**Product**
A motorised crawler that carries an X-ray set and a digital detector round the girth weld of a pipeline, stopping for one picture at a time.

**Who needs it**
A pipeline inspection company that builds and repairs its own field equipment. Film is slow, and most welds can be reached only from outside.

**Pipe**
- First size: 1220 mm outside diameter, ±3 mm, 12 mm steel wall. Lengthwise seams stand up to 3 mm high.
- The costly units must be reusable on pipes of 325 to 1420 mm.
- The steel is bare for 150 mm each side of the weld. The coating beyond must not be rolled on.
- Free space round the pipe: 350 mm.

**Pictures**
- Through both walls, over the full turn, with at least 15 mm of overlap.
- Strip at least 100 mm wide along the pipe; pixels of 150 microns or finer.
- Detector face can be set within 60 mm of the pipe.
- On some jobs the source stands inside the pipe. The detector part then goes round alone.

**X-ray set (given)**
- 250 kV, barrel 180 mm across and 580 mm long, up to 23 kg, beam from its side, own supply.

**Motion**
- At least 3 m/min between pictures.
- Holds any position without power.

**Handling**
- 30 kg without the X-ray set; no single load within that above 20 kg.
- Two people fit it.
- Carrying handles take 400 N, steadying grips 250 N. Gloved fingers need 30 mm wherever it is lifted.
- Motors can be exchanged with hand tools.

**Power and weather**
- 24 V, 80 W at most when running, two hours on a battery that changes without tools.
- Outdoors, -30 to 45 °C.

**Business**
- 30 a year.
- Middle price: cost matters, but a lost shift costs more than a better part.

**Design reasoning**

**1. What has to be carried**

Detector and source must face each other across 1220 mm of pipe. The source and its carriage weigh about 31 kg and hang below the pipe at some point of every turn. The source pulls with 23 kg × 9.81 × 0.81 m = 183 N m about the pipe axis. The detector side is some 8 kg heavier than the empty source carriage and gives back about 55 N m. That leaves 128 N m, or 210 N at the pipe wall.

**2. A closed ring instead of an open frame**

- An open C-frame would carry the source carriage on one end: 303 N × 0.7 m = 212 N m at its back, with nothing pressing the source to the pipe.
- Two separate magnetic crawlers would leave 31 kg hanging on magnets over rust and seams.
- A closed ring carries the load mostly as tension and presses every wheel on. It needs no track.

The ring has a detector carriage, a source carriage opposite, and an unpowered carriage on castors at each side. Four pinned arm frames join them. Only the arms, and the side carriages where needed, depend on pipe size.

Without side carriages each arm would span 142°. Its arc would stand 472 mm off the line of pull. I estimate a peak of 1100 N in a frame of two arms, and the 550 N on each would bend a 22 × 12.7 mm bar to 253 MPa, close to yield. With them an arm spans 49°, the offset is 63 mm and the bending stress 34 MPa. A straight arm would avoid bending but pass only 16 mm from the pipe. The curved one leaves 79 mm for gloved fingers.

**3. Keeping the ring tight on an imperfect pipe**

One hinge pair sits on a slide on two ball rails, drawn by an M10 screw through a spring of 21 N/mm.

- Fitted 18 mm short, the spring gives 379 N. The arm frame lies 46.5° off the slide, so it carries 379 / cos 46.5° = 551 N.
- The two lower arm frames press the source carriage on with 758 N. Less its 303 N of weight, 455 N remain when it hangs below.
- The slide takes up 30 mm and slackens 24 mm. A millimetre of diameter uses about 4.3 mm, and the ring's stretch about 10 mm, so ±3 mm fits.
- A 3 mm seam under one axle lifts the carriage by 1.5 mm and asks 3 mm of the 7.5 mm or more that the spring has left.

The thread's lead angle is 3°, so it locks itself. A stop screw in the slide's slot catches the slide if the screw fails.

A knob that worked loose would let the wheels slip and the source swing down. A second lock therefore stops it: the tension catch, an M6 thumb screw in the thrust block, stands with its tip in a lengthwise slot of the tension screw. The screw can't turn, but still slides with the spring. The slot comes up once a turn, so the knob is turned on to it by at most 1.5 mm, which adds up to 32 N.

**4. Four driven axles**

Each axle has a 24 V gearmotor of 3.2 N m at 22 rpm and a 20:34 spur pair, which give 5.1 N m at 12.9 rpm. On 100 mm wheels, two axles would push 2 × 5.1 / 0.05 = 204 N, against 210 N of unbalance and an estimated 35 N of drag. Four push 408 N.

A brake of 0.1 N m on each motor acts through 224:1. The source drives have brake releases, so that this carriage can roll while the ring is tightened and both halves take the same pull. The detector drives have none, because they hold the ring meanwhile.

The wheels are knurled, case-hardened steel discs. Those of the detector carriage hold ring magnets, since it must also run alone. Their discs are plain, because 1.6 mWb through π × 60 × 5 mm² already means 1.7 T. The source carriage is held by the ring, so its discs are spoked and have no magnets.

**5. Detector low, source lying down**

Standing on the deck, the panel would be 104 mm from the pipe. The box therefore passes through a U-shaped deck, and the panel sits at 52.5 mm. It slides on four posts, 4 mm down and 30 mm up. On a 325 mm pipe the top of that range leaves only 6 mm under the box, so the sliders have a second row of holes 24 mm higher.

The source barrel lies along the pipe; upright, its 580 mm would break the 350 mm limit.

The bought panel images 160 mm round the pipe and 128 mm along it. The controller makes 28 equal steps of 3833 / 28 = 137 mm, one for each picture.

**6. Joints made with gloves on**

L-shaped 5.8 mm pins join arms and carriages. A flat on the pin slides past a dog-point screw. Turning the handle catches the groove, and a sprung ball holds it there. No loose clip is needed.

**7. Power and leads**

Fourteen low-temperature cells hold 14 × 3.6 V × 3.5 Ah = 176 Wh. A fixed clamp and one thumb screw hold the pack. Two leads run down the left arms to the source carriage, and a link lead goes on to its second drive. Each motor lead carries motor, brake and encoder.

**8. Making thirty a year**

Moulds and dies would not pay back, so shapes suit general machines.

- Decks, arms, handle plates and side carriages: 6061 plate, laser-cut, then drilled. Handle bars are sawn. The side carriages are pocketed to a 1.5 mm floor to save mass.
- Drive side plates, clevises, detector box and battery case: milled 6061. Bearing and seal seats are bored in one set-up.
- Drive pans, which close the drives round the motors: bent 5052 sheet, with edges in foam-lined grooves.
- Axles, posts and tension screw: turned 303 stainless, with milled keyways and slot. Cross rods: turned 7075.
- Hinge pins: bent from hard-drawn 304 rod.
- Gears: hobbed C45. Wheel discs: 16MnCr5, case-hardened.
- Gaskets: laser-cut foam, 3 mm squeezed to 2 mm.
- Cell cage: printed flame-retardant ABS.
- Bought: gearmotors, bearings, castors, rails, panel, computer, cells, connectors.

**9. Assembly**

1. Build each drive between its two side plates, with the motor lead plugged in before the second plate closes it.
2. Fit flat handle, posts and left uprights to the detector deck first, since the wheels later cover the uprights' lower screws. Then screw two drives under each deck, and add handle bars and battery seat.
3. Fill and close the detector box, then lower it onto its posts.
4. Build arm frames, side carriages and tensioner.
5. Set the carriages on the pipe and pin the arms. Release the source brakes, back the tension catch off five turns and tighten the ring. Then run the catch into its slot and engage the brakes again.
6. Clamp in the X-ray set last and plug in the leads.

For service, a drive is unscrewed from its deck with hand tools. Some then still hang on a lead until they are opened.

**10. Check against the brief**

- Diameter ±3 mm: met by the slide's travel. 3 mm seams: the spring has the travel at its fitted tension. Whether enough is left all round the turn, and whether the drive climbs them with the source at the side, is to be tested. If the slide's arm frame sees the estimated peak of 1100 N, the spring gets 1100 × cos 46.5° = 757 N but closes at 568 N. A stiffer or longer spring then has to be worked out.
- Reuse from 325 to 1420 mm: detector height allows it; the other arm sets are still to be drawn and tested.
- Bare-steel band: met while the ring is centred; the outermost tread ends 128 mm from the weld. The other 22 mm allow 0.33° of skew over a turn; whether it tracks that straight is to be tested.
- Free space: met when running, 304 mm at the source clamps. Loading the source within 350 mm is to be tried.
- Pictures: strip, pixels and distance met, with 123 mm at the pipe, 125 microns and 52.5 mm. Overlap met: the beam spreads, so 160 mm of panel see 154 mm of pipe, and steps of 137 mm leave 154 - 137 = 17 mm. Steps of 140 mm would miss it by 1 mm. The 2 mm to spare must cover the stopping error, which has to be measured. Image quality through two walls is to be tested.
- Detector alone: **missed** until a belt backs up the magnets. Its 154 N of weight sit about 0.7 m from the pipe axis and ask 154 × 0.7 / 0.61 = 177 N at the pipe wall. Two axles push 204 N. Whether the 27 N left cover drag and seams is to be tested. Magnet grip upside down is to be tested. If it fails, 15.7 kg fall: a belt round the pipe, hooked to the free arm hinges, must hold the carriage on. Its slack has to be worked out.
- X-ray set: the saddles fit the 180 mm barrel, and the drive is sized for 23 kg.
- Speed: met at 24 V, 12.9 rpm × π × 0.1 m = 4.1 m/min. At the 20 V of a nearly empty cold pack it is met by the sum, 4.1 × 20 / 24 = 3.4 m/min, and is to be tested cold. An 18:36 gear pair on the same centres would fall to 2.9 m/min there; the faster pair costs about 6 W and 15% of the push.
- Holding without power: brake torque is ample, 0.1 × 224 / 0.05 = 448 N at each axle against 210 N in all. Wheel grip on wet steel is to be tested.
- Mass: **missed**. Box 4.5, detector carriage 9.6, battery 1.6, source carriage 7.9, arms 4.5 and side carriages 6.1 make 34.2 kg. Four drives and rigid side plates are the price of drive margin. Leaving out a 0.4 kg motor would not cure it, so the buyer is asked: do 34.2 kg serve, in loads of at most 15.7 kg?
- Single load: met by estimate, 15.7 kg for the complete detector carriage.
- Two people: planned for; to be tried.
- Handles: met in the bars. The worst is the flat grip, 250 N × 181 mm / 4 over 70.6 mm³ = 160 MPa, even with free ends, against a yield strength of 240 MPa. The screwed feet still need a proof pull.
- Finger room: met with the leads unplugged; the tightest is 31 mm, seen from above, between flat grip and hand screw, then 36 mm at the source deck's sockets. Plugged in, it is **missed**: leads crowd these and the detector carriage's two end handles. That carriage's own leads must be rerouted, so that it can be lifted plugged in. A route that clears the handles and still has slack for the detector's 34 mm of travel has to be worked out.
- Motor exchange: met, but the drive has to be opened and its sealant renewed.
- 80 W: 17 W at the wheels needs about 42 W at 40% efficiency. Brakes take 12 W, panel and computer 14 W: 68 W, met by estimate. A stall of all four motors briefly takes 6.7 A × 24 V = 161 W. That stays open: the controller must limit the four currents together, unless the buyer exempts a stall.
- Two hours: 96 Wh at an estimated mean of 48 W. Met warm; at -30 °C, where I expect 110 Wh, to be tested. The pack has no heater.
- Tool-free battery: met, with one knurled thumb screw and a push-lock plug.
- Weather and heat in the closed box: to be tested.
- 30 a year: met by the processes chosen. Price: not costed; parts and hours have to be added up before release.

**Weak spots**

- At an estimated peak of 1100 N in an arm frame, a carriage pin sees 550 N × 15 mm over 19 mm³, about 430 MPa. Soft 304 rod would yield at about 210 MPa, so the pins are made of hard-drawn rod, ordered with a yield strength of at least 600 MPa. They still need a proof pull.
- The tension catch works only when it is screwed in. If it is forgotten, the thread's friction alone holds the knob.
- The pins have no lanyards. Each pin needs one, long enough to let up to 228 mm of pin out; how its slack is kept off the wheels has to be worked out.

**Before it hangs over anyone's feet**

The model below has no lanyards, no belt and no rerouted leads yet. All of them hold up its release, and so do the proof pulls, the grip tests, the costing and the buyer's answers on mass and stall power.

design.py (build123d, millimetres) builds the pieces and their assembly, and ends with product, the parts list, where each made piece names the folder of its shop programs. Its other words: bodies: what moves as one, the first standing still; joins: how the copies of a body hold; joints: a tree, each at 0 in the pose drawn; stops: copies that meet at the end of a range; loops: pins that close a linkage; couples: gears, screws, belts and cables; followers: pushed along until they touch; springs: their two ends; cables: drawn only; order: each copy with the way it comes from, and how far; show: about six seconds of the product at work; yearly: how many are made in a year; spec: the ratings, loads, sizes and flows of such a product; drives: what moves each axis; tools: tool points with their payload; tolerances: datums, sizes and fits that matter, by piece. Part 1 of 4:

FILE: design.py
"""Girth weld X-ray scanner with the arm set for a 1220 mm pipe: four carriages and four arm frames that roll round the pipe as one ring."""

import math
from functools import cache
from typing import NamedTuple

from build123d import *


# ---------------------------------------------------------------- pipe and ring
PIPE_R, PIPE_WALL, PIPE_LENGTH = 610, 12, 620
AXIS_Z = 1200  # pipe axis above the floor
HINGE_R, HINGE_FROM, HINGE_TO = 700, 19, 68  # the hinges of one arm: radius, and degrees from the main carriage
HINGE_X, HINGE_Z = HINGE_R * math.sin(math.radians(HINGE_FROM)), HINGE_R * math.cos(math.radians(HINGE_FROM))
FOOT_X, FOOT_Z = HINGE_R * math.sin(math.radians(HINGE_TO)), HINGE_R * math.cos(math.radians(HINGE_TO))
GASKET_T, REBATE, REBATE_W = 3, 2, 3  # foam, squeezed by a third in a rebate inside the screws; the covers close metal to metal

# ---------------------------------------------------------------- arms and hinges
ARM_T, ARM_DEPTH, ARM_Y = 12.7, 22, 57
ARM_SPAN = HINGE_TO - HINGE_FROM
ROD_D, ROD_OUT, ROD_ANGLES, ROD_STUD = 11.112, 17, (6, 8.4, 43.6), 18
ROD_BOSS_OUT, ROD_BOSSES = 24, ((4.9, 9.2), (42.8, 44.4))
PIN_D, PIN_HOLE, PIN_BEND, PIN_HANDLE, PIN_TIP = 5.8, 6, 9, 72, 1.2
PIN_NECK, PIN_GROOVE, PIN_CROSS_HOLE, PIN_DIMPLE = 4.2, 4, 1.5, 2.4  # the groove of the turn lock, and the seat of the detent's ball
CARRIAGE_PIN, CARRIAGE_PIN_Y = 216, 100  # length, and where its handle lies
CLEVIS_PIN, CLEVIS_PIN_Y = 228, 93
BUSH_D, BUSH_PRESS, BUSH_FLANGE_D, BUSH_FLANGE_T = 9, 0.04, 13, 3.4
LOCK_THREAD, LOCK_L, DOG_D, DOG_L, DOG_AT = 5, 10, 3.5, 2.5, PIN_NECK / 2 + 0.1  # ISO 4028; its tip stands so far from the pin's axis
PLUNGER_L, PLUNGER_AT, BALL_D = 12, 3.1, 3
LEAD_D, LEAD_PITCH, LEAD_UP = 6, 8, 12
STRAP_ARM, STRAP_W, STRAP_T = 1, 65, 1.5  # round the paired rods of the upper left arms
CLIP_ARM, CLIPS = 2, [(2, -24), (1, -10)]  # the lower left arms, and which of their rods holds a clip at which y

# ---------------------------------------------------------------- drive: x outward and z up from the axle
WHEEL_D, WHEEL_Y, AXLE_X, BITE = 100, 89, 175, 0.03  # the hardened knurl is drawn into the pipe by as much as ring tension and magnets press it
AXLE_Z = math.sqrt((PIPE_R + WHEEL_D / 2 - BITE) ** 2 - AXLE_X**2)
DRIVE_TOP = 61.5
SIDE_Y, SIDE_T = 73.65, 12.7
SIDE_MID, SIDE_OUT = SIDE_Y + SIDE_T / 2, SIDE_Y + SIDE_T
LUG, LUG_R, LUG_UNDER, LUG_CHIN = (HINGE_X - AXLE_X, HINGE_Z - AXLE_Z), 9.5, 18, 13.5
HANDLE_STOP, HANDLE_STOP_D, HANDLE_STOP_L, HANDLE_STOP_SEAT = (LUG[0] + 7.5, LUG[1] - 12), 6, 30, 5.98  # with the deck, it keeps the pin's handle off the wheel
PAN_GROOVE, SIDE_LIP = 4, 4  # the pan's edges stand in a groove of each side plate, on a foam gasket; the plates reach so far past the pan
PAN_T, PAN_BEND, PAN_TOP, PAN_HALF = 1.52, 2, 61, SIDE_Y + GASKET_T - REBATE
PAN_LINE = [(-64, PAN_TOP), (-64, 20), (-13, -31), (13, -31), (31, -13), (31, PAN_TOP)]  # outside of the pan
MEMBER_T, MEMBER_POCKET, MEMBER_POCKET_X, SOURCE_POCKET_X = 9.5, 7, -51, -46
MEMBER_X, MEMBER_Z = (PAN_LINE[0][0] + PAN_T, PAN_LINE[-1][0] - PAN_T), DRIVE_TOP - MEMBER_T / 2
MEMBER_SCREWS, MEMBER_DOWELS, PAN_SCREWS = (-30, 12), (-42, -10), (-42, 42)
DECK_SCREWS = (-22, 22)
COVER_SCREWS = [(x, y) for x in (-12, 22) for y in (-27.5, -7, 7, 27.5)]
OUTER_INLET, INNER_INLET, INLET_D = (3, -16), (-56, -62), 9  # where a motor lead passes the cross member
SOCKET_HOLE, SOCKET_WALL, SOCKET_FLATS = 12.1, 4, 14  # GX12, mounted from behind
PAN_SOCKETS, PAN_SOCKET_Z = (4, -24), 40  # of both source drives; they face the left arms, down which their leads come
LINK_Y, LINK_Z, GLAND_HOLE = 62, 42, 10.2  # the lead from one source drive to the other runs beside the beam
BEARING_BORE, BEARING_D, BEARING_W, BEARING_FLOAT = 12, 28, 8, 0.5  # 6001; the one in the plain side plate floats
PINION_BEARING_D, PINION_BEARING_W, PINION_SEAT, PINION_RELIEF, JOURNAL_D = 21, 5, 20.98, (18, 6), 11.98  # 6801, which carries the pinion's outer end
BEARING_SEAT, FLOATING_SEAT, DOWEL_SEAT, DOWEL_SLIP = 27.98, 28.03, 3.98, 4.03  # N7; F7, which still slides at -30 C; P7; a slip fit
SEAL_BORE, SEAL_D, SEAL_W, SEAL_PRESS = 18, 24, 4, 0.2
MODULE, PINION_TEETH, GEAR_TEETH, BACKLASH = 1.25, 20, 34, 0.1
CENTRES = MODULE * (PINION_TEETH + GEAR_TEETH) / 2
MOTOR_AT = (-0.8 * CENTRES, 0.6 * CENTRES)
MOTOR_D, MOTOR_L, MOTOR_PILOT, MOTOR_PCD, MOTOR_SHAFT, MOTOR_SHAFT_L = 32, 112, 21, 26, 6, 21  # 32 mm planetary gearhead
MOTOR_KEY_W, MOTOR_KEY_L, MOTOR_KEY_AT, MOTOR_KEY_TOP, MOTOR_KEYWAY_TO = 2, 14, 13.5, 3.8, 4  # DIN 6885
MOTOR_PLUG_AT, MOTOR_PLUG_R = 107, 21
LEVER_AT, LEVER_W, LEVER_RING, LEVER_L, LEVER_TOP, LEVER_T, LEVER_SWING = 84, 4, 36, 32, 15, 5, 10  # lifts the brake of a source drive
CASE_DEPTH, CASE_FLOOR, CASE_WALL, GEAR_ROOM, PINION_ROOM = 19, 5, 3, 25.5, 17
CASE_T, PILOT_DEPTH = CASE_DEPTH + CASE_FLOOR, 2.3
RELEASE_AT, RELEASE_L, RELEASE_TRAVEL = (-54, SIDE_Y - CASE_T - LEVER_AT), 30, 4  # the thumb screw that presses the lever
CASE_SCREWS, CASE_DOWELS = [(-37, 1.5), (22, 27), (-30, 41.3)], [(-29.5, -6.5), (8, 35)]
GEAR_Y, GEAR_FACE, GEAR_BORE = 55.5, 10, 12.02  # the teeth run next to the gearhead's bearing
PINION_Y, PINION_HUB, PINION_HUB_D, PINION_FACE, SET_SCREW_AT = 73, 7.2, 18, 10.5, 4.6
AXLE_BAR, AXLE_HALF, AXLE_END_D = 14.287, 102, 11.97
KEY_W, KEY_L, KEY_SEAT, KEYWAY_TO = 4, 12, 2.5, 7.8  # DIN 6885
KEY_PLACES = (-93, 64.5, 93)
RIM_W, DISC_PILOT, DISC_REGISTER = 5, 22, 1.5
MAGNET_D, MAGNET_BORE, MAGNET_W, HUB_W = 60, 40, 8, 8.2
HUB_Y = SIDE_Y + BEARING_W
HUB_SHOULDER = WHEEL_Y + RIM_W - HUB_Y
WHEEL_PCD = 30
SPOKES, SPOKE_W, SPOKE_FROM, SPOKE_TO, SPOKE_BLEND = 6, 5, 21, 45, 4  # the source carriage is held on by the ring alone, so its wheels have no magnets

# ---------------------------------------------------------------- detector carriage
DECK_Z, DECK_T = AXLE_Z + DRIVE_TOP, 7.94
DECK_TOP = DECK_Z + DECK_T
DECK_X, DECK_Y, DECK_END_Y, PRONG_Y = 223, 109, 91, 65
OPENING_X, OPENING_Y = 101.5, 83.5
STRIP_T, STRIP_X, STRIP_IN, STRIP_Y, STRIP_SCREWS = 6.35, (-134, 141), 88, 98.5, (-127, -57, 65, 135)
GRIP_X, GRIP_Y, GRIP_LEG, GRIP_BAR = 115, 164, 24.5, 10.5
COVER_X, COVER_Y, COVER_HOLE = (103, 222), 55, (126.5, 34.5)
HANDLE_TOP = 125  # above the deck
RIGHT_T, RIGHT_SCREWS, RIGHT_BAR_X, RIGHT_BAR = 7.94, (176, 199), 261.5, (12.7, 22.225)
RIGHT_LIGHTENING = [(209, 40, 22), (227, 71, 14), (241, 93, 9)]
LEFT_T, LEFT_Y, LEFT_FOOT, LEFT_SCREWS, LEFT_BAR, LEFT_BAR_AT = 12.7, 91, 10, (-143, -180), 15.875, (-219.5, 115)
LEFT_LIGHTENING = [(-193, 46, 16), (-203, 72, 12)]
THUMB_AT = (-195, 20)
POST_D, POST_H, POST_X, POST_Y, POST_PITCH = 9.525, 76, 10, 96, 71
POST_SPIGOT, POST_SPIGOT_L = 7, 7
CAP_L, CAP_Y, CAP_T, CAP_SLOT, WEB_L, WEB_T = 99, (-12, 11.5), 6, (45, 9), 82, 4
HAND_SCREW_Z = 16
SLIDER_L, SLIDER_H, SLIDER_Z, SLIDER_PITCH, SLIDER_GAP = 93, 42, 25, 36, 0.05
SLIDER_STEP = 24  # screwed to the upper row of the sliders' holes, the box stands so much higher, for pipes under 426 mm
GUIDE_BORE, GUIDE_D, GUIDE_L = 10, 12, 10  # plastic bushes, with play enough for four posts
LIFT = (SLIDER_H / 2 - SLIDER_Z, POST_H - SLIDER_Z - SLIDER_H / 2)

# ---------------------------------------------------------------- detector box: z from the housing's lower rim
BOX_X, BOX_Y, BOX_WALL, BOX_CORNER = 99, 82, 4, 8.5
STAND_OFF = 44.5  # base frame to pipe
BASE_T, HOUSING_H, LID_H, LID_T = 8, 138.5, 14, 4
BOX_Z = PIPE_R + STAND_OFF + BASE_T
FLOOR_Z, FLOOR_T = 66, 4  # the floor between panel and electronics
PAD_H, PAD_IN = 16, 10.5  # keeps the holes of the slider screws blind
FLOOR_TOP = FLOOR_Z + FLOOR_T
BOSS_IN, BOSS_HALF = 8, 4
LID_SCREWS = [(x, y) for x in (-33, 33) for y in (-76, 76)]
BASE_SCREWS = [(x, y) for x in (-70, 70) for y in (-76, 76)] + [(-93, 0), (93, 0)]
EAR_OUT, EAR_FROM, EAR_HALF, EAR_T, EAR_LID = 11, 60, 5.5, 10, 3.5
EAR_SCREWS = [(x, y) for x in (-105, 105) for y in (-77, 77)]
EAR_HOLES = [(x, y) for x in (-104.5, 104.5) for y in (-65, 0, 65)]
SOCKET_Z, LEFT_SOCKETS, RIGHT_SOCKET, POWER_SOCKET = 123, (49, 30, -14), -46, -38
POWER_FLANGE, POWER_FLANGE_T, POWER_PITCH, POWER_HOLE = 28, 2.5, 21, 16.5
PANES, PANE, PANE_T, PANE_LEDGE, PATCH = [(27, 43), (68, 43)], (36, 34), 2, 3, 23
ARROW_AT, ARROW_PANE, ARROW = (44.5, -6.5), (29, 18), (20, 10)
BUTTONS = [(10, -6.5), (80, -6.5)]
WINDOW, WINDOW_LEDGE, WINDOW_T = (164, 132), 3.5, 1.5
PANEL, SHIELD_T, PANEL_SCREWS = (172, 138, 20), 2, [(x, y) for x in (-32, 32) for y in (-45, 45)]
CARRIER_T, CARRIER_BEND, CARRIER_HALF, CARRIER_CROWN, CARRIER_X = 1.9, 2, 55, 45, 70
CARRIER_Z = PANEL[2] + SHIELD_T
CARRIER_SCREWS = [(x, y) for x in (-60, 60) for y in (-42, 42)]
STANDOFF_H, SPACER_D = 8, 6
BOARD, BOARD_AT, BOARD_HOLES = (110, 136, 1.6), (-33, 0), [(x, y) for x in (-46, 46) for y in (-60, 0, 60)]
PROCESSOR_AT, PROCESSOR_HOLES = (55, 0), [(x, y) for x in (-24.5, 24.5) for y in (-29, 29)]
BOARD_PLUGS = {"battery": (-26, -59), "supply button": (-6, -59), "drive button": (14, -59), "source left": (-37, 47), "source right": (-37, 20), "left": (-37, -7), "right": (-37, -34),
               "processor": (47, 30), "panel": (47, -30), "lamps": (26, 60)}
PLUG_PEG, PLUG_PEG_D = (19.62, -55.52), 1.8  # the hole for the peg that keys the drive button's header, Mega-Fit 76829
PLUG_H, OTHER_PLUG_H = 9, {"supply button": 13, "drive button": 15, "lamps": 6}  # above the board
FLOOR_SLOT_AT, FLOOR_SLOT = (55, -60), (36, 18)
# Two bosses on the floor take the heat of the readout chip and the processor through soft pads
CHIP_AT, CHIP, CHIP_H, CHIP_BOSS, PROCESSOR_BOSS, HEAT_PAD_T, HEAT_GAP = (-4, 18), 23, 4, (26, 26), (36, 40), 2, 1.5

# ---------------------------------------------------------------- battery: about its own middle, z from the seat
SEAT_T, SEAT_X, SEAT_Y, SEAT_SCREWS = 4.76, (-248, -104), 76, [(x, y) for x in (-206, -139) for y in (-45, 45)]
PACK_AT, PACK_X, PACK_Y, PACK_H, PACK_WALL, PACK_FLOOR, PACK_RIB, PACK_BLEND = -172.5, 42, 84, 45.5, 4.5, 3, 4.5, 7
PACK_SCREWS = [(x, y) for x in (0, 34.5) for y in (-85.5, 85.5)] + [(-43, -58), (-43, 0), (-43, 58), (43, -58), (43, 0)]
PACK_FLANGE, HUMP, HUMP_SLOPE = 3, 7, 30
HUMP_RUN = HUMP / math.tan(math.radians(HUMP_SLOPE))
HUMP_LEFT, LOW_RIGHT, LOW_FROM, HIGH_FROM, HIGH_TO = -38.5, 36, -52, 5, 81.5
DISPLAY_AT, DISPLAY, DISPLAY_BODY, DISPLAY_CORNER, DISPLAY_PITCH = (15.5, 49), (37, 47), (30, 40), 3.5, 56
DISPLAY_GLASS, DISPLAY_SCREEN = (32, 41), (24, 32)
PACK_SOCKET = (14.5, -67)
FUSE_AT, FUSE_HOLDER = (-8, -69), (26, 12, 16)
VENT_AT, VENT_D = (17, 13), 8  # x and z on the near wall
CLAMP_AT = (-237, -10)
TAB, CLAMP_H, CLAMP_Y, CLAMP_LAP, CLAMP_PIN = (-55.5, 34, 3), 5.2, (-18, 34), 3.5, 24  # the pack's tab slides under the clamp, which stays fixed
KEY_PIN = (51, -20)  # stands under the tab of a pack that is put in the wrong way round
CELL_D, CELL_L, CELL_PITCH, CELL_COLUMNS, CELLS_AT = 18.4, 65, 19.4, 7, 8.5
HOLDER_L, HOLDER_H, HOLDER_T, LINK_T = CELL_COLUMNS * CELL_PITCH + 1.6, 2 * CELL_PITCH + 1.6, 8, 0.3
CAGE_PLAY, CAGE_WALL, CAGE_ROOF, CAGE_MOUTH, CAGE_STEP = 0.3, 2, 7, 23, 29

# ---------------------------------------------------------------- intermediate carriages: x down the plate, z outward from its inner face
CASTOR_D, CASTOR_HEIGHT, CASTOR_X, CASTOR_Y, CASTOR_PITCH = 50, 47.5, 197, 119, (38, 42)
TYRE_SQUEEZE = 0.3
PLATE_Z = math.sqrt((PIPE_R + CASTOR_D / 2 - TYRE_SQUEEZE) ** 2 - CASTOR_X**2) + CASTOR_HEIGHT
PLATE_T, PLATE_X, PLATE_Y, WAIST_X, WAIST_Y = 9.53, 235, 148, 100, 92
# Pockets in the outer face leave ribs, and lands for what is screwed on; each is a span in x and one in y
PLATE_FLOOR, POCKET_CORNER, MIDDLE_BAY, END_BAY, INNER_LANE, OUTER_LANE = 1.5, 7, (-57, 57), (61, 172), (2, 44), (49, 87)
WING_POCKET, CASTOR_POCKET, END_POCKET = ((105, END_BAY[1]), (95, 143)), ((185, 209), (90, 143)), ((184, 231), (-44, 44))
KNOB_BAY, SCREW_POCKET = (MIDDLE_BAY[0], 43), ((77, END_BAY[1]), (-17, 17))
CLEVIS_Y, CLEVIS_SLOT, CLEVIS_EAR, CLEVIS_BASE, CLEVIS_SCREWS = 65.05, 17.2, 9.5, 11, (-67, -49)
CLEVIS_Z = FOOT_X - PLATE_Z
CLEVIS_DOWELS, CLEVIS_MOUTH = [(-36, -10), (-70, 10)], 1.5  # the first stands in a hole of the clevis, the second in a slot
CLEVIS_DOWEL_L, CLEVIS_DOWEL_IN, DOWEL_SLOT_L = 10, 5.5, 5.5
# The slide takes up 30 mm and slackens 24. A millimetre of pipe diameter needs 4.3 of it, and the ring's stretch under tension about 10
TRAVEL = (-30, 24)
TONGUE_X, NOTCH_X, NOTCH_Y = 226, 208, (45, 85)  # the tensioner plate's lower end clears the slide's pin and clevises
RAIL_X, RAIL_Y, RAIL_L, RAIL_W, RAIL_H, RAIL_PITCH = 164, 28, 120, 15, 10, 40  # size 15 miniature profile rail
RUNNER_X, RUNNER_L, RUNNER_W, RUNNER_Z, RUNNER_PITCH = 168, 58.8, 32, (4, 16), 25  # its block
SLIDE_Z, SLIDE_T, SLIDE_X, SLIDE_Y = PLATE_T + RUNNER_Z[1], 6.35, (126, 236), 83
STOP_X, STOP_HEAD, STOP_SLEEVE = 185, 10, 14
TENSION_Z = SLIDE_Z + SLIDE_T + 12
NUT_X, NUT_L, NUT_W, NUT_PITCH = 138, 24, 40, 26
BLOCK_X, BLOCK_L, BLOCK_W, BLOCK_PITCH, BLOCK_BORE = 60, 24, 44, 30, 11.2
TENSION_BAR, TENSION_JOURNAL, TENSION_THREAD, TENSION_PITCH = 11.112, 116, 105, 1.5
# 21 N/mm: 380 N as fitted, when the collar begins to lift, and 570 N when the gap under the knob's skirt has closed
SPRING_WIRE, SPRING_D, SPRING_COILS, SPRING_FREE, SPRING_FITTED, SPRING_GIVE = 4, 26, 10, 81, 63, 9
THRUST_D, THRUST_T, WASHER_T, COLLAR_WASHER_T = 26, 9, 2.5, 1.5  # 51101 thrust ball bearing
KNOB_D, KNOB_GRIP, KNOB_HUB_D, KNOB_HUB, KNOB_PIN_AT, KNOB_FLOOR, SKIRT_D, SKIRT_BORE = 50, 20, 24, 12, 6, 20, 33, 26.5
SPRING_AT = KNOB_FLOOR + THRUST_T
BLOCK_AT = SPRING_AT + SPRING_FITTED + WASHER_T
KNOB_L, TENSION_FROM = BLOCK_AT - SPRING_GIVE, BLOCK_X - BLOCK_L / 2 - BLOCK_AT
# The tension catch is a thumb screw in the thrust block. Its tip stands in a slot of the tension screw, whose floor lies so far from the axis, and so many turns free it
CATCH_L, CATCH_TURNS, CATCH_SLOT_W, CATCH_SLOT_FLOOR = 16, 5, 6.5, 1

# ---------------------------------------------------------------- source carriage
SOURCE_DECK_T, BEAM_WINDOW = 6.35, (100, 130)
HANDHOLD_X, HANDHOLD_Y, HANDHOLD_BAR = (82, 253), 71, 16
# A clip holds the link lead up in the beam window, clear of the smallest pipe, which rises between the drives to the height of their glands
LINK_CLIP_AT, LINK_CLIP_REACH, LINK_CLIP_W, LINK_CLIP_R, LINK_CLIP_T = (0, BEAM_WINDOW[1] / 2 + 6), 11, 9, 4.5, 1
LINK_CLIP_EYE = (-LINK_CLIP_REACH, LINK_CLIP_T - LINK_CLIP_R)  # y and z from the screw's hole
BED_T, BED_X, BED_Y, BED_CORNER, BED_SHIFT, BED_SCREWS = 6.35, 85, 134, 20, 15, [(x, y) for x in (-70, 70) for y in (-80, 80)]
BED_Z = DECK_Z + SOURCE_DECK_T
SOURCE_D, SOURCE_L, SOURCE_UP, LINER_T = 180, 580, 102, 3  # a set of 250 kV, for the 24 to 29 mm of steel in two walls
SADDLE_T, SADDLE_Y, SADDLE_FOOT, SADDLE_SCREWS, CLAMP_SCREW_X, CLAMP_GAP, CLAMP_BAND, CLAMP_EAR = 12.7, 123, 60, (-50, 50), 108, 1, 9, 10
SADDLE_R = SOURCE_D / 2 + LINER_T - 0.5

# ---------------------------------------------------------------- holes
UP, DOWN = (0, 0, 1), (0, 0, -1)
COARSE = {3: 0.5, 4: 0.7, 5: 0.8, 6: 1, 10: 1.5}
CLEARANCE = {3: 3.4, 4: 4.5, 5: 5.5, 6: 6.6}
SUNK = 2.24  # head of an ISO 10642 screw over its thread
POINT = 0.3  # height of a drill's point over its diameter


class Holes(NamedTuple):
    """Like holes: their mouths, and the way into the piece."""

    kind: str
    d: float
    depth: float
    at: tuple
    along: tuple
    blind: bool = False
    pitch: float = 0
    head: float = 0
    head_depth: float = 0

    @property
    def drilled_depth(self):
        return self.depth + (3 * self.pitch if self.kind == "tapped" else 1.5 * (self.kind == "reamed")) * self.blind

    @property
    def drilled_d(self):
        return round(self.d - (self.pitch if self.kind == "tapped" else 0.2 * (self.kind == "reamed")), 1)


def on(z, points):
    return [(x, y, z) for x, y in points]


def drilled(d, depth, at, along=DOWN):
    return Holes("drilled", d, depth, tuple(at), along)


def clear(size, depth, at, along=DOWN):
    return drilled(CLEARANCE[size], depth, at, along)


def reamed(d, depth, at, along=DOWN, blind=False):
    return Holes("reamed", d, depth, tuple(at), along, blind)


def tapped(size, depth, at, along=DOWN, blind=False, pitch=0):
    return Holes("tapped", size, depth, tuple(at), along, blind, pitch or COARSE[size])


def sunk(size, depth, at, along=DOWN):
    return Holes("sunk", CLEARANCE[size], depth, tuple(at), along, head=round(SUNK * size, 2))


def counterbored(size, depth, head, head_depth, at, along=DOWN):
    return Holes("counterbored", CLEARANCE[size], depth, tuple(at), along, head=head, head_depth=head_depth)


def outline(corners):
    """A polygon; a corner (x, y, r) is rounded."""
    with BuildSketch() as sketch:
        with BuildLine():
            Polyline([c[:2] for c in corners], close=True)
        make_face()
        for r in sorted({c[2] for c in corners if len(c) > 2}):
            fillet([v for v in sketch.vertices() if any(c[2:] == (r,) and math.dist(c[:2], (v.X, v.Y)) < 1e-4 for c in corners)], r)
    return sketch.sketch


def both_sides(half):
    """The corners on one side of the x axis, and their mirror images."""
    return [*half, *((c[0], -c[1], *c[2:]) for c in reversed(half))]


def all_round(quarter):
    """The corners of the first quadrant, from the x axis to the y axis, mirrored into all four."""
    return both_sides([*quarter, *((-c[0], *c[1:]) for c in reversed(quarter))])


def turned(profile):
    """A body of revolution about z through the points (r, z)."""
    with BuildPart() as part:
        revolve(Plane.XZ * outline(profile), Axis.Z)
    return part.part


def ring(bore, d, z0, z1):
    return turned([(bore / 2, z0), (d / 2, z0), (d / 2, z1), (bore / 2, z1)])


def bored(outside, bore, mouth=0.3):
    """A turned profile with a chamfered bore."""
    z0, z1, r = outside[0][1], outside[-1][1], bore / 2
    return [(r, z0 + mouth), (r + mouth, z0), *outside, (r + mouth, z1), (r, z1 - mouth)]


def hole_shape(h):
    r, core = h.d / 2, h.drilled_d / 2
    mouth = {"sunk": [(h.head / 2, 0), (r, h.head / 2 - r)], "counterbored": [(h.head / 2, 0), (h.head / 2, h.head_depth), (r, h.head_depth)]}.get(h.kind, [(r, 0)])
    end = [(core, h.depth), (core, h.drilled_depth), (0, h.drilled_depth + 2 * POINT * core)] if h.blind else [(0, h.depth)]
    return turned([(0, 0), *mouth, (r, h.depth), *end])


def drill(groups):
    """Cuts the holes into the piece that is being built."""
    for h in groups:
        shape = hole_shape(h)
        with Locations(*[Plane(p, z_dir=h.along).location for p in h.at]):
            add(shape, mode=Mode.SUBTRACT)


def plate(sketch, thickness, holes=()):
    with BuildPart() as part:
        extrude(sketch, thickness, dir=UP)
        drill(holes)
    return part.part


def beside(line, by):
    """The line moved to its left."""
    ways = [(Vector(*b) - Vector(*a)).normalized() for a, b in zip(line, line[1:])]
    return [tuple(Vector(*p) + Vector(-(a + b).Y, (a + b).X) * (by / (1 + a.dot(b))))[:2] for p, a, b in zip(line, [ways[0], *ways], [*ways, ways[-1]])]


def bent_strip(line, width, radius):
    """A strip on the left of the line, with that radius inside its bends."""
    ways = [Vector(*b) - Vector(*a) for a, b in zip(line, line[1:])]
    turns = [((radius + width,), (radius,))[:: 1 if a.cross(b).Z > 0 else -1] for a, b in zip(ways, ways[1:])]
    radii = [((), ()), *turns, ((), ())]
    return outline([(*p, *r[0]) for p, r in zip(line, radii)] + [(*p, *r[1]) for p, r in zip(beside(line, width), radii)][::-1])


def folded(line, thickness, radius, half):
    """A sheet bent along y; line (x, z) is its face on the right hand, and the metal lies to the left."""
    with BuildPart() as part:
        extrude(Plane.XZ * bent_strip(line, thickness, radius), half, both=True)
    return part.part


def polar(r, degrees):
    return r * math.cos(math.radians(degrees)), r * math.sin(math.radians(degrees))


def circle_of(pcd, centre=(0, 0)):
    return [(centre[0] + x, centre[1] + y) for x, y in (polar(pcd / 2, a) for a in (45, 135, 225, 315))]


# ================================================================ arms and hinges
def on_arm(out, degrees):
    """A point of the arm, whose origin is its first hinge."""
    x, y = polar(HINGE_R + out, 90 - degrees)
    return x, y - HINGE_R


ARM_HINGES, ARM_RODS = [on_arm(0, 0), on_arm(0, ARM_SPAN)], [on_arm(ROD_OUT, a) for a in ROD_ANGLES]
ARM_HOLES = [reamed(BUSH_D, ARM_T, on(ARM_T, ARM_HINGES)), drilled(5.2, ARM_T, on(ARM_T, ARM_RODS))]


@cache
def make_arm():
    with BuildPart() as arm:
        with BuildSketch() as side:
            SlotArc(Edge.make_three_point_arc(*(on_arm(0, ARM_SPAN * k / 2) for k in range(3))), ARM_DEPTH)
            for a, b in ROD_BOSSES:
                add(outline([on_arm(0, a - 0.7), (*on_arm(ROD_BOSS_OUT, a), 3), (*on_arm(ROD_BOSS_OUT, b), 3), on_arm(0, b + 0.7)]))
            fillet([v for v in side.vertices() if abs(math.hypot(v.X, v.Y + HINGE_R) - HINGE_R - ARM_DEPTH / 2) < 0.01 and 20 < v.X < ARM_HINGES[1][0] - 10], 4)
        extrude(amount=ARM_T)
        drill(ARM_HOLES)
    return arm.part


ROD_END = [(0, ARM_Y + ROD_STUD), (1.9, ARM_Y + ROD_STUD), (2.5, ARM_Y + ROD_STUD - 0.6), (2.5, ARM_Y), (ROD_D / 2 - 0.4, ARM_Y), (ROD_D / 2, ARM_Y - 0.4)]


@cache
def make_cross_rod():
    return turned([*ROD_END, *((r, -z) for r, z in reversed(ROD_END))])


BUSH_MOUTH = 0.6
BUSH_OUTSIDE = [((BUSH_D + BUSH_PRESS) / 2 - 0.3, -ARM_T + 0.2), ((BUSH_D + BUSH_PRESS) / 2, -ARM_T + 1), ((BUSH_D + BUSH_PRESS) / 2, 0), (BUSH_FLANGE_D / 2 - 0.3, 0),
                (BUSH_FLANGE_D / 2, 0.3), (BUSH_FLANGE_D / 2, BUSH_FLANGE_T - 0.3), (BUSH_FLANGE_D / 2 - 0.3, BUSH_FLANGE_T)]


@cache
def make_hinge_bush():
    return turned(bored(BUSH_OUTSIDE, PIN_HOLE, BUSH_MOUTH))


def dimple(detent, degrees):
    x, y = polar(1, degrees)
    return [Holes("sunk", PIN_CROSS_HOLE, PIN_D, ((x * PIN_D / 2, y * PIN_D / 2, -detent),), (round(-x), round(-y), 0), head=PIN_DIMPLE)]


def hinge_pin(length, lock, holes):
    """The shank runs down z from the handle, which points along x. Its lock is worked by the handle alone: the flat slides past the dog of the lock screw
    up to the groove; turned, the pin is caught there, and a sprung ball drops into its dimple."""
    with BuildPart() as pin:
        with BuildLine(Plane.XZ):
            FilletPolyline((0, -length), (0, 0), (PIN_HANDLE, 0), radius=PIN_BEND)
        with BuildSketch(Plane.XY.offset(-length)):
            Circle(PIN_D / 2)
        sweep()
        chamfer(pin.faces().filter_by(GeomType.PLANE).edges(), PIN_TIP)
        add(ring(PIN_NECK, PIN_D + 1, -lock - PIN_GROOVE / 2, -lock + PIN_GROOVE / 2), mode=Mode.SUBTRACT)
        with BuildSketch(Plane.XY.offset(-length)):
            with Locations((-(PIN_NECK + PIN_D) / 2, 0)):
                Rectangle(PIN_D, PIN_D)
        extrude(amount=length - lock - PIN_GROOVE / 2, mode=Mode.SUBTRACT)
        drill(holes)
    return pin.part


EAR_MID = (CLEVIS_SLOT + CLEVIS_EAR) / 2
CLEVIS_LOCK_Y, CLEVIS_DETENT_Y = CLEVIS_Y + EAR_MID, CLEVIS_Y - EAR_MID
CARRIAGE_LOCK, CARRIAGE_DIMPLE = CARRIAGE_PIN_Y + SIDE_MID, dimple(CARRIAGE_PIN_Y - SIDE_MID, 90)
CLEVIS_LOCK, CLEVIS_DIMPLE = CLEVIS_PIN_Y + CLEVIS_LOCK_Y, dimple(CLEVIS_PIN_Y + CLEVIS_DETENT_Y, 0)


@cache
def make_carriage_pin():
    return hinge_pin(CARRIAGE_PIN, CARRIAGE_LOCK, CARRIAGE_DIMPLE)


@cache
def make_clevis_pin():
    return hinge_pin(CLEVIS_PIN, CLEVIS_LOCK, CLEVIS_DIMPLE)


# ================================================================ drive
def side_plate_holes(geared):
    """The plate lies with its x and y as the drive's x and z. The plain one has its inner face at z = 0, the geared one its outer face."""
    outer, inward = (0, UP) if geared else (SIDE_T, DOWN)
    holes = [
        tapped(5, 15, [(x, DRIVE_TOP, SIDE_T / 2) for x in DECK_SCREWS], (0, -1, 0), blind=True),
        reamed(PIN_HOLE, SIDE_T, on(SIDE_T - outer, [LUG]), DOWN if geared else UP),
        tapped(LOCK_THREAD, LUG_UNDER - 1.6, [(LUG[0], LUG[1] - LUG_UNDER, SIDE_T / 2)], (0, 1, 0)),
        clear(4, SIDE_T, on(SIDE_T - outer, [(x, MEMBER_Z) for x in MEMBER_SCREWS]), DOWN if geared else UP),
        reamed(DOWEL_SEAT, SIDE_T, on(SIDE_T - outer, [(x, MEMBER_Z) for x in MEMBER_DOWELS] + CASE_DOWELS * geared), DOWN if geared else UP),
    ]
    return holes + [sunk(4, SIDE_T, on(outer, CASE_SCREWS), inward), reamed(HANDLE_STOP_SEAT, SIDE_T, on(SIDE_T, [HANDLE_STOP]))] * geared


SIDE_POCKET_DEPTH, SIDE_LINE = 10, beside(PAN_LINE, -SIDE_LIP)


def along_pan(width, past=0):
    """A strip centred on the pan's edge, up to the top of the side plate."""
    line, more = [(PAN_LINE[0][0], DRIVE_TOP + past), *PAN_LINE[1:-1], (PAN_LINE[-1][0], DRIVE_TOP + past)], (width - PAN_T) / 2
    return bent_strip(beside(line, -more), width, PAN_BEND - more)


def side_seats(geared):
    """Bores from the inner face, as (centre, [(diameter, depth), ...])."""
    bearing = (BEARING_SEAT, BEARING_W) if geared else (FLOATING_SEAT, BEARING_W + BEARING_FLOAT)
    return [((0, 0), [bearing, (SEAL_D, SIDE_T + 0.5)])] + [(MOTOR_AT, [(PINION_SEAT, PINION_BEARING_W), PINION_RELIEF])] * geared


def side_plate(geared):
    face, inward = (SIDE_T, DOWN) if geared else (0, UP)
    lug_x, lug_z = LUG
    with BuildPart() as side:
        extrude(outline([(SIDE_LINE[0][0], DRIVE_TOP, 1), *((*p, PAN_BEND + PAN_T + SIDE_LIP) for p in SIDE_LINE[1:-1]), (lug_x - 7, lug_z - LUG_UNDER, 7), (lug_x + LUG_CHIN, lug_z - LUG_UNDER, 4),
                         (lug_x + LUG_CHIN, HANDLE_STOP[1] + HANDLE_STOP_D, 8), (lug_x + LUG_R, lug_z + 6, 8), (lug_x - 13, DRIVE_TOP, 4)]), SIDE_T, dir=UP)
        for centre, bores in side_seats(geared):
            for d, depth in bores:
                extrude(Pos(*centre, face) * Face(Wire.make_circle(d / 2)), depth, dir=inward, mode=Mode.SUBTRACT)
            chamfer([e for e in side.edges().filter_by(GeomType.CIRCLE) if abs(e.radius - bores[0][0] / 2) < 1e-6 and abs(e.arc_center.Z - face) < 1e-6], 0.4)
        extrude(Pos(0, 0, face) * along_pan(PAN_GROOVE), GASKET_T, dir=inward, mode=Mode.SUBTRACT)
        if not geared:
            extrude(outline([(-59, 40, 7), (-59, 22, 7), (-26, -11, 7), (-13, 20, 10), (26, 20, 7), (26, 40, 7)]), SIDE_POCKET_DEPTH, dir=UP, mode=Mode.SUBTRACT)
        drill(side_plate_holes(geared))
    return side.part


@cache
def make_pan_gasket():
    """Drawn at its free thickness."""
    return plate(along_pan(PAN_GROOVE - 0.2), GASKET_T)


@cache
def make_plain_side_plate():
    return side_plate(False)


@cache
def make_gear_side_plate():
    return side_plate(True)


UPRIGHT_Y = COVER_Y + 0.3 + RIGHT_T / 2
UPRIGHT_SCREWS = [(x - AXLE_X, s * UPRIGHT_Y) for x in RIGHT_SCREWS for s in (-1, 1)]
MEMBER_HOLES = [
    *(tapped(4, 9, [(x, s * SIDE_Y, MEMBER_T / 2) for x in MEMBER_SCREWS], (0, -s, 0), blind=True) for s in (-1, 1)),
    *(reamed(DOWEL_SLIP, 7, [(x, s * SIDE_Y, MEMBER_T / 2) for x in MEMBER_DOWELS], (0, -s, 0), blind=True) for s in (-1, 1)),
    *(tapped(3, 6, [(x, y, MEMBER_T / 2) for y in PAN_SCREWS], (s, 0, 0), blind=True) for x, s in zip(MEMBER_X, (1, -1))),
]


# Each cross member has only the holes that its drive fills.
SOURCE_MEMBER_HOLES = [*MEMBER_HOLES, tapped(6, MEMBER_T, on(0, [RELEASE_AT]), UP)]
LEFT_MEMBER_HOLES = [*MEMBER_HOLES, drilled(INLET_D, MEMBER_T, on(0, [INNER_INLET]), UP)]
RIGHT_MEMBER_HOLES = [*MEMBER_HOLES, drilled(INLET_D, MEMBER_T, on(0, [OUTER_INLET]), UP), tapped(4, MEMBER_T, on(0, COVER_SCREWS), UP), sunk(4, MEMBER_T, on(0, UPRIGHT_SCREWS), UP)]


def cross_member(holes, pocket_x=MEMBER_POCKET_X):
    with BuildPart() as member:
        with BuildSketch():
            with Locations((sum(MEMBER_X) / 2, 0)):
                Rectangle(MEMBER_X[1] - MEMBER_X[0], 2 * SIDE_Y)
        extrude(amount=MEMBER_T)
        extrude(outline(both_sides([(pocket_x, 52, 7), (18, 52, 7), (18, 34, 7), (-18, 34, 3)])), MEMBER_POCKET, dir=UP, mode=Mode.SUBTRACT)
        drill(holes)
    return member.part


@cache
def make_cross_member():
    return cross_member(SOURCE_MEMBER_HOLES, SOURCE_POCKET_X)


@cache
def make_left_cross_member():
    return cross_member(LEFT_MEMBER_HOLES)


@cache
def make_right_cross_member():
    return cross_member(RIGHT_MEMBER_HOLES)


# The gear case lies like the side plates, with its open face at z = 0.
MOTOR_SCREWS = circle_of(MOTOR_PCD, MOTOR_AT)
SET_SCREW_Y, KEY_HOLE_D = PINION_Y - SET_SCREW_AT, 5
KEY_HOLE = (MOTOR_AT[0] - PINION_ROOM - CASE_WALL, MOTOR_AT[1], SIDE_Y - SET_SCREW_Y)  # for the hexagon key of the pinion's set screw
CASE_HOLES = [
    tapped(4, 14, on(0, CASE_SCREWS), UP, blind=True),
    reamed(DOWEL_SLIP, 7, on(0, CASE_DOWELS), UP, blind=True),
    sunk(3, CASE_FLOOR, on(CASE_DEPTH, MOTOR_SCREWS), UP),
    drilled(15, CASE_FLOOR, on(CASE_DEPTH, [(0, 0)]), UP),
    drilled(9, CASE_FLOOR, on(CASE_DEPTH, [MOTOR_AT]), UP),
    drilled(KEY_HOLE_D, CASE_WALL + 1, [KEY_HOLE], (1, 0, 0)),
]


@cache
def make_gear_case():
    left, low, high = MOTOR_AT[0] - PINION_ROOM - CASE_WALL, GEAR_ROOM + CASE_WALL, 47
    with BuildPart() as case:
        extrude(outline([(left, 6, 8), (-41.2 + low, -low, 20), (12, -low, 20), (low, -12, 20), (low, 33, 6), (-20, high + 1.5, 6), (-34, high - 1, 10), (left, 32, 10)]), CASE_T, dir=UP)
        with BuildSketch():
            Circle(GEAR_ROOM)
            with Locations(MOTOR_AT):
                Circle(PINION_ROOM)
        extrude(amount=CASE_DEPTH, mode=Mode.SUBTRACT)
        with Locations((*MOTOR_AT, CASE_T)):
            Cylinder(MOTOR_PILOT / 2, 2 * PILOT_DEPTH, mode=Mode.SUBTRACT)
        drill(CASE_HOLES)
    return case.part


PAN_HOLES = [drilled(3.6, PAN_T, [(x, y, MEMBER_Z) for y in PAN_SCREWS], (s, 0, 0)) for x, s in ((PAN_LINE[0][0], 1), (PAN_LINE[-1][0], -1))]
LEFT_LINK, RIGHT_LINK = [(PAN_LINE[0][0], y, LINK_Z) for y in (LINK_Y, -LINK_Y)]
PAN_SOCKET_PLACES = [(PAN_LINE[-1][0], y, PAN_SOCKET_Z) for y in PAN_SOCKETS]
LEFT_PAN_HOLES = [*PAN_HOLES, drilled(GLAND_HOLE, PAN_T, [LEFT_LINK], (1, 0, 0)), drilled(SOCKET_HOLE, PAN_T, PAN_SOCKET_PLACES, (-1, 0, 0))]
RIGHT_PAN_HOLES = [*PAN_HOLES, drilled(GLAND_HOLE, PAN_T, [RIGHT_LINK], (1, 0, 0))]


def drive_pan(holes):
    with BuildPart() as pan:
        add(folded(PAN_LINE, PAN_T, PAN_BEND, PAN_HALF))
        drill(holes)
    return pan.part


@cache
def make_drive_pan():
    return drive_pan(PAN_HOLES)


@cache
def make_left_source_pan():
    return drive_pan(LEFT_PAN_HOLES)


@cache
def make_right_source_pan():
    return drive_pan(RIGHT_PAN_HOLES)


def axle_end(shoulder):
    """From the end's middle to the shoulder that the bearing, or the gear, stops on."""
    r, seat = AXLE_END_D / 2, BEARING_BORE / 2
    return [(0, AXLE_HALF), (r - 0.6, AXLE_HALF), (r, AXLE_HALF - 0.6), (r, HUB_Y + 0.5), (seat, HUB_Y), (seat, shoulder), (AXLE_BAR / 2 - 0.4, shoulder), (AXLE_BAR / 2, shoulder - 0.4)]


AXLE_HOLES = [tapped(5, 13, [(0, 0, s * AXLE_HALF)], (0, 0, -s), blind=True) for s in (-1, 1)]
KEY_FLOOR = BEARING_BORE / 2 - KEY_SEAT


@cache
def make_axle():
    with BuildPart() as axle:
        add(turned([*axle_end(GEAR_Y), *((r, -z) for r, z in reversed(axle_end(SIDE_Y)))]))
        with BuildSketch(Plane.YZ.offset(KEY_FLOOR)):
            with Locations(*[(0, z) for z in KEY_PLACES]):
                SlotOverall(KEY_L, KEY_W, rotation=90)
        extrude(amount=KEY_W, mode=Mode.SUBTRACT)
        drill(AXLE_HOLES)
    return axle.part

def spur_outline(teeth):
    """Involute teeth of 20 degrees; one stands on +x."""
    pitch = MODULE * teeth / 2
    base, tip, root = pitch * math.cos(math.radians(20)), pitch + MODULE, pitch - 1.25 * MODULE
    involute = lambda r: math.tan(a := math.acos(min(base / r, 1))) - a
    half = lambda r: math.degrees((math.pi * MODULE / 2 - BACKLASH) / (2 * pitch) + involute(pitch) - involute(r))
    foot = max(base, root + 0.3)
    with BuildSketch() as sketch:
        with BuildLine():
            for k in range(teeth):
                a = 360 * k / teeth
                for s in (-1, 1):
                    Line(polar(root, a + s * half(foot)), polar(foot, a + s * half(foot)))
                    ThreePointArc([polar(r, a + s * half(r)) for r in (foot, pitch, tip)])
                ThreePointArc([polar(tip, a + s * half(tip)) for s in (-1, 0, 1)])
                ThreePointArc([polar(root, b) for b in (a + half(foot), a + 180 / teeth, a + 360 / teeth - half(foot))])
        make_face()
    return sketch.sketch


def keyway(length, to=KEYWAY_TO, width=KEY_W):
    with BuildPart() as way:
        Box(to, width, length, align=(Align.MIN, Align.CENTER, Align.MIN))
    return way.part


GEAR_L, GEAR_TIP = SIDE_Y - GEAR_Y, MODULE * (GEAR_TEETH / 2 + 1)
GEAR_BLANK = [(GEAR_TIP, 0), (GEAR_TIP, GEAR_FACE), (10, GEAR_FACE), (10, GEAR_L - 1.5), (8.5, GEAR_L)]
PINION_L, PINION_TIP = PINION_HUB + PINION_FACE, MODULE * (PINION_TEETH / 2 + 1)
JOURNAL_L = SIDE_Y + PINION_BEARING_W - PINION_Y
PINION_BLANK = [(JOURNAL_D / 2 - 0.5, -JOURNAL_L), (JOURNAL_D / 2, 0.5 - JOURNAL_L), (JOURNAL_D / 2, 0), (PINION_HUB_D / 2 - 0.4, 0), (PINION_HUB_D / 2, 0.4), (PINION_HUB_D / 2, PINION_HUB),
                (PINION_TIP, PINION_HUB), (PINION_TIP, PINION_L)]
PINION_HOLES = [tapped(4, PINION_HUB_D / 2 - 1, [(PINION_HUB_D / 2, 0, SET_SCREW_AT)], (-1, 0, 0))]


@cache
def make_gear():
    with BuildPart() as gear:
        add(turned(bored(GEAR_BLANK, GEAR_BORE)))
        extrude(spur_outline(GEAR_TEETH), GEAR_L, dir=UP, mode=Mode.INTERSECT)
        add(keyway(GEAR_L), mode=Mode.SUBTRACT)
    return gear.part


@cache
def make_pinion():
    with BuildPart() as pinion:
        add(turned(bored(PINION_BLANK, MOTOR_SHAFT)))
        extrude(spur_outline(PINION_TEETH), PINION_L, both=True, mode=Mode.INTERSECT)
        add(Pos(0, 0, -JOURNAL_L) * keyway(JOURNAL_L + PINION_L, MOTOR_KEYWAY_TO, MOTOR_KEY_W), mode=Mode.SUBTRACT)
        drill(PINION_HOLES)
    return pinion.part


HUB_PILOT, HUB_R, HUB_FACE = (DISC_PILOT - 0.1) / 2, MAGNET_BORE / 2 - 0.15, HUB_SHOULDER + HUB_W
HUB_NECK, HUB_L = WHEEL_Y - HUB_Y, HUB_FACE + DISC_REGISTER - 0.2
HUB_OUTSIDE = [(SEAL_BORE / 2 - 0.5, 0), (SEAL_BORE / 2, 0.8), (SEAL_BORE / 2, HUB_NECK), (HUB_PILOT - 0.5, HUB_NECK), (HUB_PILOT, HUB_NECK + 0.5), (HUB_PILOT, HUB_SHOULDER), (HUB_R - 0.4, HUB_SHOULDER), (HUB_R, HUB_SHOULDER + 0.4),
               (HUB_R, HUB_FACE - 0.4), (HUB_R - 0.4, HUB_FACE), (HUB_PILOT, HUB_FACE), (HUB_PILOT, HUB_L - 0.3), (HUB_PILOT - 0.3, HUB_L)]
WHEEL_SCREWS = circle_of(WHEEL_PCD)
HUB_HOLES = [clear(4, HUB_W, on(HUB_FACE, WHEEL_SCREWS))]


@cache
def make_wheel_hub():
    with BuildPart() as hub:
        add(turned(bored(HUB_OUTSIDE, BEARING_BORE)))
        add(keyway(HUB_L), mode=Mode.SUBTRACT)
        drill(HUB_HOLES)
    return hub.part


DISC_RIM = [(WHEEL_D / 2 - 0.5, 0), (WHEEL_D / 2, 0.5), (WHEEL_D / 2, RIM_W - 0.5), (WHEEL_D / 2 - 0.5, RIM_W)]
INNER_DISC_HOLES = [tapped(4, RIM_W, on(RIM_W, WHEEL_SCREWS))]
OUTER_DISC_HOLES = [sunk(4, RIM_W, on(RIM_W, WHEEL_SCREWS)), sunk(5, RIM_W, on(RIM_W, [(0, 0)]))]


def spoke_windows():
    with BuildSketch() as windows:
        Circle(SPOKE_TO)
        Circle(SPOKE_FROM, mode=Mode.SUBTRACT)
        with PolarLocations(WHEEL_D / 4, SPOKES):
            Rectangle(WHEEL_D / 2, SPOKE_W, mode=Mode.SUBTRACT)
        fillet(windows.vertices(), SPOKE_BLEND)
    return windows.sketch


def wheel_disc(register, holes, spoked=False):
    """Its rim is knurled and case-hardened; z = 0 lies on the hub's collar. The soft core of a plain disc carries the magnet's 1.6 mWb at 1.7 T."""
    with BuildPart() as disc:
        add(turned([(0, 0), *DISC_RIM, (0, RIM_W)]))
        add(turned([(0, 0), (DISC_PILOT / 2 + 0.3, 0), (DISC_PILOT / 2, 0.3), (DISC_PILOT / 2, register), (0, register)]), mode=Mode.SUBTRACT)
        if spoked:
            extrude(spoke_windows(), RIM_W, dir=UP, mode=Mode.SUBTRACT)
        drill(holes)
    return disc.part


@cache
def make_inner_wheel_disc():
    return wheel_disc(RIM_W, INNER_DISC_HOLES)


@cache
def make_outer_wheel_disc():
    return wheel_disc(DISC_REGISTER, OUTER_DISC_HOLES)


@cache
def make_inner_spoked_disc():
    return wheel_disc(RIM_W, INNER_DISC_HOLES, spoked=True)


@cache
def make_outer_spoked_disc():
    return wheel_disc(DISC_REGISTER, OUTER_DISC_HOLES, spoked=True)


# ================================================================ detector carriage
POSTS = [(POST_X + s * POST_PITCH / 2, y) for y in (-POST_Y, POST_Y) for s in (-1, 1)]
RIGHT_DRIVE_SCREWS = [(AXLE_X + x, y) for x in DECK_SCREWS for y in (-SIDE_MID, SIDE_MID)]
LEFT_DRIVE_SCREWS = [(-x, y) for x, y in RIGHT_DRIVE_SCREWS]
STRIP_PLACES = [(x, y) for y in (-STRIP_Y, STRIP_Y) for x in STRIP_SCREWS]
LEFT_MID = LEFT_Y + LEFT_T / 2
LEFT_GLAND, RIGHT_GLAND = (-AXLE_X - INNER_INLET[0], -INNER_INLET[1]), (AXLE_X + OUTER_INLET[0], OUTER_INLET[1])
DECK_HOLES = [
    clear(5, DECK_T, on(DECK_T, RIGHT_DRIVE_SCREWS + STRIP_PLACES)),
    reamed(POST_SPIGOT, DECK_T, on(DECK_T, POSTS)),
    sunk(5, DECK_T, on(DECK_T, LEFT_DRIVE_SCREWS)),
    tapped(5, DECK_T, on(DECK_T, SEAT_SCREWS + [(LEFT_SCREWS[0], s * LEFT_MID) for s in (-1, 1)])),
    sunk(5, DECK_T, on(0, [(LEFT_SCREWS[1], s * LEFT_MID) for s in (-1, 1)]), UP),
    tapped(10, DECK_T, on(DECK_T, [LEFT_GLAND]), pitch=1),
]


@cache
def make_deck():
    with BuildPart() as deck:
        with BuildSketch():
            add(outline(both_sides([(-OPENING_X, OPENING_Y, 2), (110, OPENING_Y, 4), (128, PRONG_Y, 4), (DECK_X, PRONG_Y, 1), (DECK_X, DECK_END_Y, 1), (198, DECK_END_Y, 4), (181, DECK_Y, 4),
                                    (-198, DECK_Y, 4), (-DECK_X, DECK_END_Y - 7, 4)])))
            with Locations((PACK_AT, 0)):
                RectangleRounded(50, 116, 8, mode=Mode.SUBTRACT)
        extrude(amount=DECK_T)
        drill(DECK_HOLES)
    return deck.part


def strip_holes(side):
    return [tapped(5, STRIP_T, on(STRIP_T, [(x, side * STRIP_Y) for x in STRIP_SCREWS])), clear(5, STRIP_T, on(STRIP_T, [p for p in POSTS if p[1] * side > 0]))]


@cache
def make_flat_handle():
    (x0, x1), inner = STRIP_X, GRIP_X - GRIP_LEG
    with BuildPart() as handle:
        with BuildSketch():
            add(outline([(x0, -STRIP_IN, 2), (x0, 1 - DECK_Y, 2), (-GRIP_X, 1 - DECK_Y, 1), (-GRIP_X, -GRIP_Y, 12), (GRIP_X, -GRIP_Y, 12), (GRIP_X, 1 - DECK_Y, 1), (x1, 1 - DECK_Y, 2), (x1, -STRIP_IN, 2)]))
            add(outline([(-inner, 1 - DECK_Y, 1), (-inner, GRIP_BAR - GRIP_Y, 14), (inner, GRIP_BAR - GRIP_Y, 14), (inner, 1 - DECK_Y, 1)]), mode=Mode.SUBTRACT)
        extrude(amount=STRIP_T)
        drill(strip_holes(-1))
    return handle.part


@cache
def make_edge_strip():
    return plate(outline([(STRIP_X[0], STRIP_IN, 2), (STRIP_X[1], STRIP_IN, 2), (STRIP_X[1], DECK_Y - 1, 2), (STRIP_X[0], DECK_Y - 1, 2)]), STRIP_T, strip_holes(1))


COVER_HOLES = [sunk(4, DECK_T, on(DECK_T, [(AXLE_X + x, y) for x, y in COVER_SCREWS])), tapped(10, DECK_T, on(DECK_T, [RIGHT_GLAND]), pitch=1), drilled(3.4, DECK_T, on(DECK_T, [COVER_HOLE]))]


@cache
def make_drive_cover():
    return plate(outline(both_sides([(x, COVER_Y, 1) for x in COVER_X])), DECK_T, COVER_HOLES)


RIGHT_TOP = DECK_T + HANDLE_TOP
RIGHT_BAR_Z = RIGHT_TOP - RIGHT_BAR[1] / 2
RIGHT_BAR_SCREWS = (-5.5, 5.5)
RIGHT_UPRIGHT_HOLES = [clear(4, RIGHT_T, on(RIGHT_T, [(RIGHT_BAR_X, RIGHT_BAR_Z + z) for z in RIGHT_BAR_SCREWS])), tapped(4, 8.5, [(x, 0, RIGHT_T / 2) for x in RIGHT_SCREWS], (0, 1, 0), blind=True)]


def upright(corners, lightening, thickness, holes):
    with BuildPart() as part:
        with BuildSketch():
            add(outline(corners))
            for x, y, d in lightening:
                with Locations((x, y)):
                    Circle(d / 2, mode=Mode.SUBTRACT)
        extrude(amount=thickness)
        drill(holes)
    return part.part


@cache
def make_right_upright():
    out = RIGHT_BAR_X + RIGHT_BAR[0] / 2 + 0.5
    return upright([(166, 0, 1), (COVER_X[1], 0, 1), (COVER_X[1], DECK_T, 4), (out, RIGHT_TOP - 24, 4), (out, RIGHT_TOP, 1), (252, RIGHT_TOP, 1), (166, 6, 1)], RIGHT_LIGHTENING, RIGHT_T, RIGHT_UPRIGHT_HOLES)


RIGHT_BAR_HALF = UPRIGHT_Y - RIGHT_T / 2
RIGHT_BAR_HOLES = [tapped(4, 10, [(0, s * RIGHT_BAR_HALF, z) for z in RIGHT_BAR_SCREWS], (0, -s, 0), blind=True) for s in (-1, 1)]


@cache
def make_right_handle_bar():
    with BuildPart() as bar:
        with BuildSketch(Plane.XZ):
            RectangleRounded(*RIGHT_BAR, 1.5)
        extrude(amount=RIGHT_BAR_HALF, both=True)
        drill(RIGHT_BAR_HOLES)
    return bar.part


def left_upright_holes(far):
    outer, inward = (0, UP) if far else (LEFT_T, DOWN)
    return [sunk(6, LEFT_T, on(outer, [LEFT_BAR_AT]), inward), clear(5, LEFT_FOOT, [(LEFT_SCREWS[0], LEFT_FOOT, LEFT_T / 2)], (0, -1, 0)),
            tapped(5, 14, [(LEFT_SCREWS[1], 0, LEFT_T / 2)], (0, 1, 0), blind=True)] + [clear(4, LEFT_T, on(outer, [THUMB_AT]), inward)] * (not far)


def left_upright(far):
    return upright([(-201, 0, 1), (-136, 0, 1), (-136, LEFT_FOOT, 1), (-162, LEFT_FOOT, 2), (-208, HANDLE_TOP - 8, 2), (-212, HANDLE_TOP, 2), (-229, HANDLE_TOP, 2), (-229, HANDLE_TOP - 16, 4)],
                   LEFT_LIGHTENING, LEFT_T, left_upright_holes(far))


@cache
def make_near_left_upright():
    return left_upright(False)


@cache
def make_far_left_upright():
    return left_upright(True)


LEFT_BAR_HOLES = [tapped(6, 14, [(0, s * LEFT_Y, 0)], (0, -s, 0), blind=True) for s in (-1, 1)]


@cache
def make_left_handle_bar():
    with BuildPart() as bar:
        with BuildSketch(Plane.XZ):
            RegularPolygon(LEFT_BAR / 2, 6, major_radius=False, rotation=30)
        extrude(amount=LEFT_Y, both=True)
        drill(LEFT_BAR_HOLES)
    return bar.part


# A post stands on z = 0, with its spigot in the deck.
SPIGOT_R = (POST_SPIGOT - 0.04) / 2
POST_FOOT = [(0, -POST_SPIGOT_L), (SPIGOT_R - 0.4, -POST_SPIGOT_L), (SPIGOT_R, 0.4 - POST_SPIGOT_L), (SPIGOT_R, 0), (POST_D / 2, 0)]
POST_HOLES = [tapped(5, 14, [(0, 0, -POST_SPIGOT_L)], UP, blind=True), tapped(5, 12, [(0, 0, POST_H)], blind=True)]


@cache
def make_guide_post():
    with BuildPart() as post:
        add(turned([*POST_FOOT, (POST_D / 2, POST_H - 0.6), (POST_D / 2 - 0.6, POST_H), (0, POST_H)]))
        drill(POST_HOLES)
    return post.part


# Cap bracket and slider: the origin lies between the two posts, and y points away from the box.
POST_PAIR = [(s * POST_PITCH / 2, 0) for s in (-1, 1)]
CAP_HOLES = [clear(5, CAP_T, on(POST_H + CAP_T, POST_PAIR))]
